**Hand-over after the visit: battery tray for a full-size pickup**

The customer runs a large pickup fleet whose starter-battery trays rust through. They want a bolt-in replacement, about 20,000 a year. It is a cheap spare, so price matters a great deal.

**Battery:** 12 V, BCI group 78 or 34. The base is 260 mm long and 173 to 180 mm wide, with a ledge 10.5 mm high along each long side. Mass is up to 23 kg.

**Clamp:** the vehicle's rubber wedge block and M8 x 1.25 bolt are reused.
- The bolt goes in from above, 18 mm from the edge of the widest battery, at 9 N m. The block then pushes the battery across with up to 0.85 kN.
- The block needs locating faces 72 mm apart, at 50° to the battery's edge.
- The fitter reaches the near side only, and cannot get underneath.

**Body:** five M8 bolts with 24 mm washers, each up to 1 mm out of place. One stands upright in a level bracket. The other four enter a vertical wing face 431.5 mm from it. From the bracket bolt and the bracket's face:

| Wing bolt | Toward fitter | Height |
|---|---|---|
| 1 | -7.5 | +18 |
| 2 | 116.5 | +18 |
| 3 | 168 | -30.5 |
| 4 | 178 | -91.5 |

The battery's centre sits 174 mm toward the wing and 48 mm toward the fitter, within 10 mm. Its wing end is turned 2° toward the fitter. Its base sits up to 10 mm below the bracket's face.

**Targets**
- Room: 500 x 285 x 155 mm
- Mass: 2.2 kg at most
- 5 g bumps without lasting set; 1 g sideways and lengthwise
- -40 to 100 °C, road salt, spilt acid; spills must drain with the battery in place

**Our means:** presses, laser cutting, folding, tube bending, machining, arc and resistance welding, and a paint line. Suppliers cover mouldings, castings, rubber and fasteners.

The designer's answer:

## What the bumps ask of a thin tray

At 5 g the battery weighs 23 × 9.81 × 5 = 1,130 N. The supports are the bracket bolt at one end and the wing face at the other, about 432 mm apart. The battery's centre is about 174 mm from the bracket bolt.

Taken as a simple beam with the load spread over 260 mm, the bracket end carries about 670 N and the bending moment peaks near 82 N m. A flat 2 mm plate 255 mm wide has a section modulus of 255 × 2² / 6 = 170 mm³, so it would see 82,000 / 170 = 480 MPa. The tray needs depth, and the natural place for it is the fitter's side, where the two low wing bolts sit.

## One sheet, or several pieces

| Choice | For | Against | Verdict |
|---|---|---|---|
| Glass-filled plastic moulding | no rust | creeps under bolts at 100 °C, so five body holes and the clamp thread need metal inserts | loses |
| Folded sheet, welded | cheap tools | folding cannot close a dished floor; welded corners add work to 20,000 trays and leave crevices for acid | loses |
| One drawn steel pressing | closed dish, deep web and flanges in one piece | several press tools | chosen; whether the volume carries the tools is still to be costed |

The sheet is 2 mm S355MC, which yields at 355 MPa and still forms cold. I estimate a local peak of about 347 MPa at 5 g. Soft drawing steel, yielding near 200 MPa, would take a set.

- **1.5 mm sheet:** even if stress rose only in proportion, it would reach 347 × 2 / 1.5 = 463 MPa.
- **2.5 mm sheet:** the 1.85 kg tray would grow to about 2.3 kg, over the limit.

## Carrying the load to five bolts

The near edge turns down into a skirt. It is 12 mm deep at the bracket end, about 50 mm under the battery's middle and 103 mm at the wing, where it passes its load to a side flange with the two lower bolts. A 9° flare lets it leave the draw die.

The far side has no low bolts, so it gets an upturned rim 12 mm high. The rim runs from the bracket end, where it climbs to 21 mm, to a notch just short of the end flange, and bows outward to leave room for the battery's holding features.

The end flange rises into two ears for the upper bolts. A pocket 5 mm deep in front of them has a wide crest of 30 mm radius, which spreads load into the bend under the ears. A window in the pocket takes out about 90 g and lets water through. Relief notches end the flange bends.

At the bracket end, a tongue is raised 6 mm. With 2 mm of sheet, its underside meets the bracket 4 mm above the battery's base.

The wing flanges stand 2° off square to the battery. Their holes take up the body's scatter:

| Place | Opening, mm | Least play each way for an M8 bolt |
|---|---|---|
| Tongue | 14 round | 3 |
| Two ears | 11 x 14 slots | 1.5 |
| Side flange | 11 x 15 slot, 11.5 round | 1.5 |

With the bolt hard against one side of the 14 mm hole, the 24 mm washer still covers 12 - 3 - 7 = 2 mm of metal.

## Holding a side nobody can reach

A second bolted clamp behind the battery is out of the fitter's reach. A frame over the top needs tall rods and a bar near the terminals. Fixed hooks need no hands, and the wedge block already pushes toward them.

Two hooks, 43 mm wide and 93 mm apart, are cut from the deck and bent up. Each curls 50° past upright. The sloping lip meets the ledge at 10.5 mm and reaches 5 mm over it. The reused wedge block has to take up the 7 mm spread in battery width.

The clamp lies 18 mm off the hooks' centre but still between them, so the nearer hook takes 64.5 / 93 = 69% of the thrust, or 590 N. With 11.5 mm of lever to the middle of the sheet at the root, and a modulus of 43 × 2² / 6 = 28.7 mm³, the stress is about 240 MPa. Without friction the sloping lip is also pushed up, with 590 × tan 50° = 700 N. That lengthens the effective lever to 13.7 mm at the middle of the bend, and the stress there reaches about 280 MPa. A bead 2.5 mm deep stiffens each hook from the bend up to the lip. The windows reach 8.5 mm behind the bend line, so the bend ends in free edges.

## A thread where no spanner fits

The clamp bolt stands outside the line of the skirt, so the deck bulges 38 mm past the skirt's wing-end line to carry it. A tapped 2 mm sheet would hold less than two threads. A bought M8 weld nut under the deck gives 6.5 mm of thread. The bolt pulls it against the sheet, so the welds mainly resist the bolt's torque.

Two small upright tabs, lanced from the deck on either side, give the block its 72 mm locating faces.

## Letting acid out

The battery stands on the land along the long sides of a shallow pan. The pan's floor falls 1.5° toward the wing, to a 14 mm drain about 10 mm below the battery's base. The sloped pan walls also stiffen the deck.

## Materials and making

| Piece | Material | Process | What it asks of the shape |
|---|---|---|---|
| Tray | S355MC strip, 2 mm | blank, draw, trim, pierce, lance; hooks and flanges formed in a tipped die | sloped walls, round corners, 3 mm inside radii at tabs and hooks |
| Weld nut M8, DIN 929 | C10C steel, unplated | bought; projection welded | flat land; 10.5 mm hole to centre its 10.4 mm pilot |
| Coat on both | black electrocoat, about 20 microns, over phosphate | dipped and baked after welding | drains and holes to hang by |

The lips overhang the deck, so a straight stroke cannot finish them. The last die is tipped 52°, which leaves 2° to overbend the 50° lips against springback.

## Order of assembly

1. Form and deburr the tray.
2. Lay it upside down, centre the nut in its hole and weld it.
3. Phosphate, coat and bake the two together, then gauge the thread.
4. In the vehicle, start all five body bolts before tightening any.
5. Push the battery under the hooks, fit the block and tighten to 9 N m. Connect positive before negative.

## Check against the brief

| Target | Verdict |
|---|---|
| Battery 260 x 173 to 180 mm | Met at nominal size. A 180 mm base drops between lips and tabs with only 0.5 mm to spare, which forming scatter could use up, so this gap is to be gauged on the first pressings, and the lips shortened if it closes |
| Battery position and height | Height met, base 4 mm below the bracket's face against 10; crosswise met, 44 to 48 mm against 48 ± 10. Lengthwise not shown, as nothing locates it: an end stop has to be added |
| Five bolts, 1 mm scatter | Met; 1.5 mm at the tightest opening, which leaves 0.5 mm for the tray's own holes, to be gauged |
| Block and clamp thread | Met for size, with faces 72 mm apart and the bolt 18 mm from the widest battery; weld torque to be tested |
| 0.85 kN thrust | To be tested; by the sums above the hooks see up to about 280 MPa against 355, but if the tabs take all the block's back thrust, each gets 850 / (2 × cos 50°) = 660 N. Even at 4 mm of lever that is 660 × 4 / (11 × 2² / 6) = 360 MPa, so they must be widened, on the side away from the battery, unless the bolt is shown to hold the block |
| Room 500 x 285 x 155 mm | Met: 454 x 255 x 139 |
| Mass 2.2 kg | Met: 1.85 kg |
| 5 g without lasting set | To be tested; estimated 347 MPa against 355, with practically no margin |
| 1 g sideways | To be tested; about 100 MPa estimated beside the lowest wing bolt, but the hooks carry this load on top of the clamp's thrust. The nearer one then sees about 280 × (590 + 113) / 590 = 334 MPa against 355, so the hooks must be widened if the test shows a set |
| 1 g lengthwise | To be tested; the battery has no end stops and relies on clamp friction, so the stop to be added must carry this load too |
| Drains with battery in place | Met by layout: the pan falls 1.5° to a drain about 10 mm below the base |
| Heat, cold, salt, acid | To be tested; the coat is the only protection |
| Low price | Not costed |

Other weak spots still open:

- **Far ear:** the bend under it is the highest-stressed place, and at 5 g it is practically at yield. It needs a stronger strip, such as S420MC, or a stiffer bend before release.
- **Road shake:** an estimated sag of 1.9 mm at 5 g is 0.38 mm at 1 g, which puts the first mode near √(9.81 / 0.00038) / 2π = 26 Hz. That is within the band of road shake, so life needs a shaker test.
- **Deck round the nut:** it is flat and unribbed. A block that bridges it instead of bearing beside the bolt will dish it. The customer's block has to be measured, and the deck ribbed if it bridges.
- **Near land:** it narrows to about 3.5 mm where the skirt is waisted. Its pressure on the battery's base is to be worked out.

design.py (build123d, millimetres) builds the pieces and their assembly, and ends with product, the parts list, where each made piece names the folder of its shop programs. Its other words: bodies: what moves as one, the first standing still; joins: how the copies of a body hold; order: each copy with the way it comes from, and how far; stands: false if it is held, hung or bolted down; mounted: what a wall, door or bench holds; part_of: the larger machine; carries: the load of its use; yearly: how many are made in a year; spec: the ratings, loads, sizes and flows of such a product.

FILE: design.py
"""Battery tray for a pickup: one steel pressing, with a weld nut under it for the clamp bolt."""

from functools import cache
from math import radians, sin, tan

from build123d import *


# The deck's top is z = 0 and the clamp nut is at x = 0. Outlines are lists of (u, v, corner radius).
T = 2  # the sheet's thickness
DRAW_R, SLOPE = 7, 32  # radius and wall angle of the drawn steps
BEND_R, BEND_K = 3, 0.4  # inside radius of the hooks and tabs, and where its neutral line lies in the sheet
FORM_X, FORM_Y, FORM_DEPTH, FORM_H = -176, 165, 115, 45  # the form runs on this far, past the trimmed edges
QUADRANTS = [(1, 1), (-1, 1), (-1, -1), (1, -1)]


def rectangle(x, y, length, width, radius):
    return [(x + i * length / 2, y + j * width / 2, radius) for i, j in QUADRANTS]


# Skirt
FLARE = 9  # kept the same round the bulge
SKIRT_Y, WAIST_Y, BULGE_Y = -78, -73, -116
DECK = [(-230, -16, 10), (-32, BULGE_Y, 60), (29, BULGE_Y, 42), (66, WAIST_Y, 22), (137, WAIST_Y, 30),
        (157, SKIRT_Y, 30), (350, SKIRT_Y, 10), (350, 180, 10), (-230, 180, 10)]
SKIRT = Plane.XZ.offset(-SKIRT_Y).rotated((-FLARE, 0, 0))
WAIST = Plane.XZ.offset(-WAIST_Y).rotated((-FLARE, 0, 0))
FIELD = [(199, -29, 22), (199, -75, 25), (320, -102, 12), (320, -29, 12)]
FIELD_DEPTH, FIELD_SLOPE = 3.5, 26
OPENING = (SKIRT.offset(-FIELD_DEPTH), [(208.5, -38.5, 12), (208.5, -66.5, 14), (263, -78.5, 8), (263, -38.5, 8)])
SKIRT_HOLE = (WAIST, (103.5, -34), 11.5)  # holes: face, centre, diameter

# Pan, whose floor falls toward the drain
PAN = rectangle(13, 8, 258, 139, 28)
PAN_DEPTH, PAN_FALL = 7.5, 1.5  # depth at x = 0; degrees
DRAIN = (Plane.XY.offset(-PAN_DEPTH).rotated((0, PAN_FALL, 0)), (114.5, 5), 14)

# Neck pocket, and its window with notched corners. The pocket's wide crest spreads the load into the ears' bend
NECK_Y, WINDOW_X = 11.5, 225
POCKET = rectangle(243, NECK_Y, 150, 121, 18)
POCKET_DEPTH, POCKET_SLOPE, POCKET_R = 5, 26, 30
WINDOW_CORNER = [(31.5, 43.5, 11), (18, 43.5, 1), (18, 48.5, 3.5)]
WINDOW = [(WINDOW_X + i * u, NECK_Y + j * v, r) for i, j in QUADRANTS for u, v, r in WINDOW_CORNER[::i * j]]

# Tongue: a raised pad with a ledge along its far side
PAD_X, PAD_H = -123, 6
PAD = [(-220, -57, 14), (PAD_X, -5, 14), (PAD_X, 170, 14), (-220, 170, 14)]
LEDGE_X, LEDGE_Y, LEDGE_H, LEDGE_SLOPE = -137, 78.5, 5, 45
LEDGE = [(-210, LEDGE_Y, 9), (LEDGE_X, LEDGE_Y, 9), (LEDGE_X, 150, 9), (-210, 150, 9)]
TONGUE_HOLE = (Plane.XY.offset(PAD_H), (-157.5, 51), 14)

# Far rim: the beam that carries the hooks' side from the tongue to the ears
RIM_Y, BAY_Y, RIM_H, RIM_R = 94.5, 128.5, 12, 4
RIM = [(-260, RIM_Y, 0), (-129, RIM_Y, 20), (-61, BAY_Y, 30), (112, BAY_Y, 30), (181, RIM_Y, 200),
       (380, RIM_Y, 0), (380, 200, 0), (-260, 200, 0)]

# End flange and side flange lie in one plane
SKEW = 2  # of the body's faces against the battery
FLANGE_X, FLANGE_R = 274, 6.5
EAR_H, EAR_FAR, EAR_NEAR, EAR_PITCH, EAR_SLOT_Z = 35.5, 90.5, -70.5, 124, 22
FLANGE = Plane.YZ.offset(FLANGE_X).rotated((0, 0, SKEW))
FLANGES = [(EAR_FAR, -110, 5), (EAR_FAR, EAR_H, 9), (71, EAR_H, 5), (7, 4.5, 12), (-42, EAR_H, 5), (EAR_NEAR, EAR_H, 9),
           (EAR_NEAR, -19.5, 5), (-110, -13.5, 8), (-124.5, -99, 3), (-60, -110, 5)]
RELIEF, RELIEF_R = 10, 6  # notches beside the flanges
EAR_SLOTS = [((NECK_Y + side * EAR_PITCH / 2, EAR_SLOT_Z), 14, 11, 0) for side in (-1, 1)]  # centre, length, width, angle
FLANGE_SLOTS = [*EAR_SLOTS, ((-102, -26.5), 15, 11, 90 - FLARE)]
FLANGE_HOLE = (FLANGE, (-112, -87.5), 11.5)

# Outline from the near side: the tongue's end, the skirt's lower edge and the rim's top
TONGUE_X, TONGUE_H, STEP_X = -170.5, 21, 267
SIDE = [(TONGUE_X, -11.5, 0), (290, -106, 0), (290, 42, 0), (STEP_X, 42, 0), (STEP_X, RIM_H, 0), (-127, RIM_H, 4),
        (-137, TONGUE_H, 10), (TONGUE_X, TONGUE_H, 3)]
CORNERS, CORNER_R = [(TONGUE_X, -47, -13), (FLANGE_X - RELIEF, RIM_Y + T / 2, RIM_H)], 2  # of the skirt and the rim

# Hooks for the foot of a BCI group 78 or 34 battery, each between two clearance windows.
# With the foot flat on the deck at the hook's root, the lip bears on its ledge and reaches 5 over it
FOOT_H = 10.5  # the battery's ledge
HOOK_X, HOOK_Y, HOOK_PITCH = 18, 99.5, 93
HOOK_W, HOOK_L, HOOK_CORNER, HOOK_CURL = 43, 22, 3, 50
HOOK_RISE = FOOT_H - BEND_R - BEND_R / sin(radians(HOOK_CURL))  # the upright between root and curl
DART_Z, DART_CROWN, DART_R, DART_DEPTH, DART_BLEND = 4.5, 4, 12, 2.5, 4  # a bead from the root up to the lip
HOOKS = [Pos(HOOK_X + side * HOOK_PITCH / 2, HOOK_Y) for side in (-1, 1)]
GAP_W, GAP_ROOT = 62, -8.5
HOOK_GAP = [(HOOK_W / 2, GAP_ROOT, 3), (GAP_W / 2, GAP_ROOT, 4), (GAP_W / 2, HOOK_L, 8), (HOOK_W / 2, HOOK_L, 0)]
HOOK_WINDOWS = [[(at.position.X + side * u, HOOK_Y + v, r) for u, v, r in HOOK_GAP[::side]] for at in HOOKS for side in (-1, 1)]
GAUGE_HOLE = (Plane.XY, (HOOK_X, 111), 16)

# Clamp point: two upright tabs locate the vehicle's wedge block, whose M8 x 1.25 bolt is tightened to 9 N m
TAB_X, TAB_Y, TAB_TURN = 40, -93.5, 50
TAB_W, TAB_L, TAB_CORNER = 11, 13, 1
TABS = [Pos(side * TAB_X, TAB_Y) * Rot(0, 0, side * TAB_TURN) for side in (-1, 1)]
THREAD, PITCH = 8, 1.25  # ISO metric M8
NUT_Y, NUT_FLATS, NUT_H, PILOT_D, PILOT_H = -98.5, 14, 6.5, 10.4, 0.9  # DIN 929
NUT_HOLE = (Plane.XY, (0, NUT_Y), 10.5)  # DIN 929's hole, which centres the nut's pilot; its rolled-over edge is drawn sharp

DECK_HOLES = [DRAIN, TONGUE_HOLE, GAUGE_HOLE, NUT_HOLE]
DECK_WINDOWS = [(Plane.XY.offset(-POCKET_DEPTH), WINDOW), *[(Plane.XY, corners) for corners in HOOK_WINDOWS]]


def outline(corners):
    with BuildSketch() as sketch:
        with BuildLine():
            FilletPolyline([c[:2] for c in corners], radius=[c[2] for c in corners], close=True)
        make_face()
    return sketch.sketch


def blend(near, radius):
    """Rounds the run of edges that lies nearest a point."""
    fillet(edges().sort_by_distance(near)[0], radius)


def boss(plane, corners, height, slope, grow, foot=1, fall=0):
    """A boss with sloped walls and a round top edge, outlined in the plane and grown all over by grow."""
    with BuildPart() as part:
        with BuildSketch(plane.offset(grow - foot)) as sketch:
            add(outline(corners))
            offset(amount=foot / tan(radians(slope)) + grow * tan(radians(slope / 2)))
        extrude(amount=foot + height + sketch.sketch.bounding_box().max.X * tan(radians(fall)), taper=90 - slope)
        if fall:
            split(bisect_by=plane.offset(height + grow).rotated((0, -fall, 0)), keep=Keep.BOTTOM)
        fillet(faces().sort_by(Axis(plane.origin, plane.z_dir))[-1].edges(), DRAW_R + grow)
    return part.part


def lance(width, length, corner, skin, rise=0, curl=0):
    """What lies under a tab that is cut from y = 0 to length, bent upright about y = 0 and curled toward -y."""
    with BuildPart() as throat:
        with BuildSketch(Plane.YZ):
            with BuildLine():
                bend = JernArc((0, -skin), (1, 0), BEND_R + skin, 90)
                if curl:
                    bend = JernArc(Line(bend @ 1, bend @ 1 + (0, rise)) @ 1, (0, 1), BEND_R + skin, curl)
                Polyline(bend @ 1, bend @ 1 + (bend % 1) * length, (-length, -skin), (0, -skin))
            make_face()
        extrude(amount=width, both=True)
    tip = bend @ 1 + (bend % 1) * (length - rise - (BEND_R + BEND_K * T) * radians(90 + curl))
    back, front = (tip + (bend % 1).rotate(Axis.Z, 90) * (skin - depth) for depth in (T, -T / 2))
    with BuildPart() as part:
        with BuildSketch(Plane.YZ):
            Polygon((0, -T), (length, -T), (length, 0), back, front, (0, T / 2), align=None)
        extrude(amount=width / 2, both=True)
        fillet(edges().filter_by(Axis((0, 0, 0), (0, back.X - front.X, back.Y - front.Y))).sort_by(Axis.Z)[-2:], corner)
        add(throat.part, mode=Mode.SUBTRACT)
    return part.part


def dart(skin):
    """The spindle that presses the bead into a hook's front."""
    with BuildPart() as part:
        with BuildSketch():
            with Locations((0, DART_CROWN - DART_R)):
                Circle(DART_R + skin)
            split(bisect_by=Plane.ZX)
        revolve(axis=Axis.X)
    return Pos(0, BEND_R + DART_DEPTH - DART_CROWN, DART_Z) * Rot(180, 0, 0) * part.part


@cache
def drawn(skin, field=True):
    """All that lies under the drawn sheet's top face (skin = 0) or under its lower face (skin = T)."""
    sunk = [(Plane.XY, PAN, PAN_DEPTH, SLOPE, PAN_FALL, DRAW_R), (Plane.XY, POCKET, POCKET_DEPTH, POCKET_SLOPE, 0, POCKET_R)]
    if field:
        sunk.append((SKIRT, FIELD, FIELD_DEPTH, FIELD_SLOPE, 0, DRAW_R))
    with BuildPart() as part:
        # Deck and skirt, with the pan, the neck pocket and the skirt's field sunk into them
        add(boss(Plane.XY, DECK, 0, 90 - FLARE, -skin, foot=FORM_DEPTH))
        for plane, corners, depth, slope, fall, crest in sunk:
            mirror(boss(plane, corners, depth, slope, skin, fall=fall), about=plane, mode=Mode.SUBTRACT)
            fillet(edges(Select.NEW), crest - skin)
        # Tongue and far rim
        add(boss(Plane.XY, PAD, PAD_H, SLOPE, -skin))
        add(boss(Plane.XY.offset(PAD_H), LEDGE, LEDGE_H, LEDGE_SLOPE, -skin))
        split(bisect_by=Plane.YZ.offset(FORM_X))
        blend((PAD_X, RIM_Y, -skin), DRAW_R + skin)
        blend((LEDGE_X, RIM_Y, PAD_H - skin), DRAW_R + skin)
        with BuildSketch(Plane.XY.offset(FORM_H)):
            add(outline(RIM))
            offset(amount=-skin)
        extrude(amount=-FORM_H - FORM_DEPTH - skin)
        split(bisect_by=Plane.YZ.offset(FORM_X))
        blend((0, BAY_Y + skin, -skin), RIM_R + skin)
        # Wall of the two flanges
        with BuildSketch(FLANGE.offset(skin)):
            with Locations((0, FORM_H)):
                Rectangle(3 * FORM_Y, FORM_H + FORM_DEPTH + skin, align=(Align.CENTER, Align.MAX))
        extrude(amount=FORM_DEPTH)
        blend((FLANGE_X + skin, 0, -POCKET_DEPTH - skin), FLANGE_R + skin)
    return part.part


@cache
def formed(skin):
    """The same, trimmed from the near side, with the tabs and the hooks."""
    with BuildPart() as part:
        add(drawn(skin))
        with BuildSketch(Plane.XZ.rotated((0, 0, SKEW))):
            add(outline(SIDE))
        extrude(amount=FORM_Y, both=True, mode=Mode.INTERSECT)
        with Locations(*TABS):
            add(lance(TAB_W, TAB_L, TAB_CORNER, skin))
        with Locations(*HOOKS):
            add(lance(HOOK_W, HOOK_L, HOOK_CORNER, skin, HOOK_RISE, HOOK_CURL))
            add(dart(skin), mode=Mode.SUBTRACT)
        fillet(edges(Select.NEW), DART_BLEND - skin)
    return part.part


def flange_scrap():
    """What is cut away round the two flanges, with a relief notch at each end of their bends."""
    with BuildPart() as scrap:
        with BuildSketch(FLANGE.offset(-RELIEF)):
            Rectangle(2 * FORM_Y, 3 * FORM_DEPTH)
            add(outline(FLANGES), mode=Mode.SUBTRACT)
        extrude(amount=4 * RELIEF)
        fillet(faces().sort_by(Axis.X)[0].inner_wires()[0].edges(), RELIEF_R)
    return scrap.part


def make_tray():
    with BuildPart() as tray:
        add(formed(0))
        add(flange_scrap(), mode=Mode.SUBTRACT)
        add(formed(T), mode=Mode.SUBTRACT)
        for plane, corners in [*DECK_WINDOWS, OPENING]:
            with BuildSketch(plane):
                add(outline(corners))
            extrude(amount=2 * T, both=True, mode=Mode.SUBTRACT)
        for plane, at, d in [*DECK_HOLES, SKIRT_HOLE, FLANGE_HOLE]:
            with BuildSketch(plane):
                with Locations(at):
                    Circle(d / 2)
            extrude(amount=2 * T, both=True, mode=Mode.SUBTRACT)
        with BuildSketch(FLANGE):
            for at, length, width, angle in FLANGE_SLOTS:
                with Locations(at):
                    SlotOverall(length, width, rotation=angle)
        extrude(amount=2 * T, both=True, mode=Mode.SUBTRACT)
        for corner in CORNERS:
            blend(corner, CORNER_R)
    return tray.part


def make_weld_nut():
    """Hexagon weld nut as welded, its three projections sunk flat. Its face is z = 0."""
    with BuildPart() as nut:
        with BuildSketch():
            RegularPolygon(NUT_FLATS / 2, 6, major_radius=False)
        extrude(amount=PILOT_H - NUT_H)
        Cylinder(PILOT_D / 2, PILOT_H, align=(Align.CENTER, Align.CENTER, Align.MIN))
        with Locations((0, 0, PILOT_H)):
            CounterSinkHole(THREAD / 2, (THREAD + PITCH) / 2, counter_sink_angle=90)
    return nut.part


if __name__ == "__main__":
    tray = make_tray()
    deck_z = -tray.bounding_box().min.Z
    assembly = Compound(children=[
        Location((0, 0, deck_z)) * tray,  # Tray-1
        Location((0, NUT_Y, deck_z - T)) * make_weld_nut(),  # Weld nut-1
    ])

BATTERY_N = 226  # 23 kg
product = {
    "name": "Vehicle battery tray",
    "yearly": 20000,
    "part_of": "pickup truck",
    "pieces": {
        # Its grade is S355MC, the micro-alloyed strip for cold forming
        "Tray": {"folder": "tray", "material": "structural steel S355", "finish": "gloss black paint"},
        # Welded bare, then electrocoated with the tray, thread and all
        "Weld nut": {"bought": "hexagon weld nut M8 to DIN 929, unplated", "material": "cold-heading steel C10C",
                     "finish": "gloss black paint", "grams": 5,
                     "threads": [{"male": False, "d": THREAD, "pitch": PITCH, "from": [0, 0, PILOT_H], "to": [0, 0, PILOT_H - NUT_H]}]},
    },
    "bodies": {"tray": ["Tray-1", "Weld nut-1"]},
    "joins": [["Weld nut-1", "Tray-1", "weld"]],  # projection weld, before coating
    "order": [{"put": ["Tray-1"]}, {"put": ["Weld nut-1"], "from": [0, 0, -1], "travel": 60}],
    "stands": False,
    # The tongue and the backs of both flanges lie on the body. The vehicle's five M8 bolts hold them, each with
    # a captive ISO 7093 washer 24 across, which covers the wide holes wherever the bolt stands in them
    "mounted": ["Tray-1"],
    "carries": [{"on": ["Tray-1"], "newtons": BATTERY_N}],
    "spec": {
        "size": [454, 255, 139],
        "grams": 1850,
        "use": "vehicle, outdoor",
        "celsius": [-40, 100],
        "mates": [["Weld nut-1", "M8"]],
        "loads": [{"on": "Tray-1", "newtons": 5 * BATTERY_N, "way": [0, 0, -1]}],  # a 5 g bump
    },
}
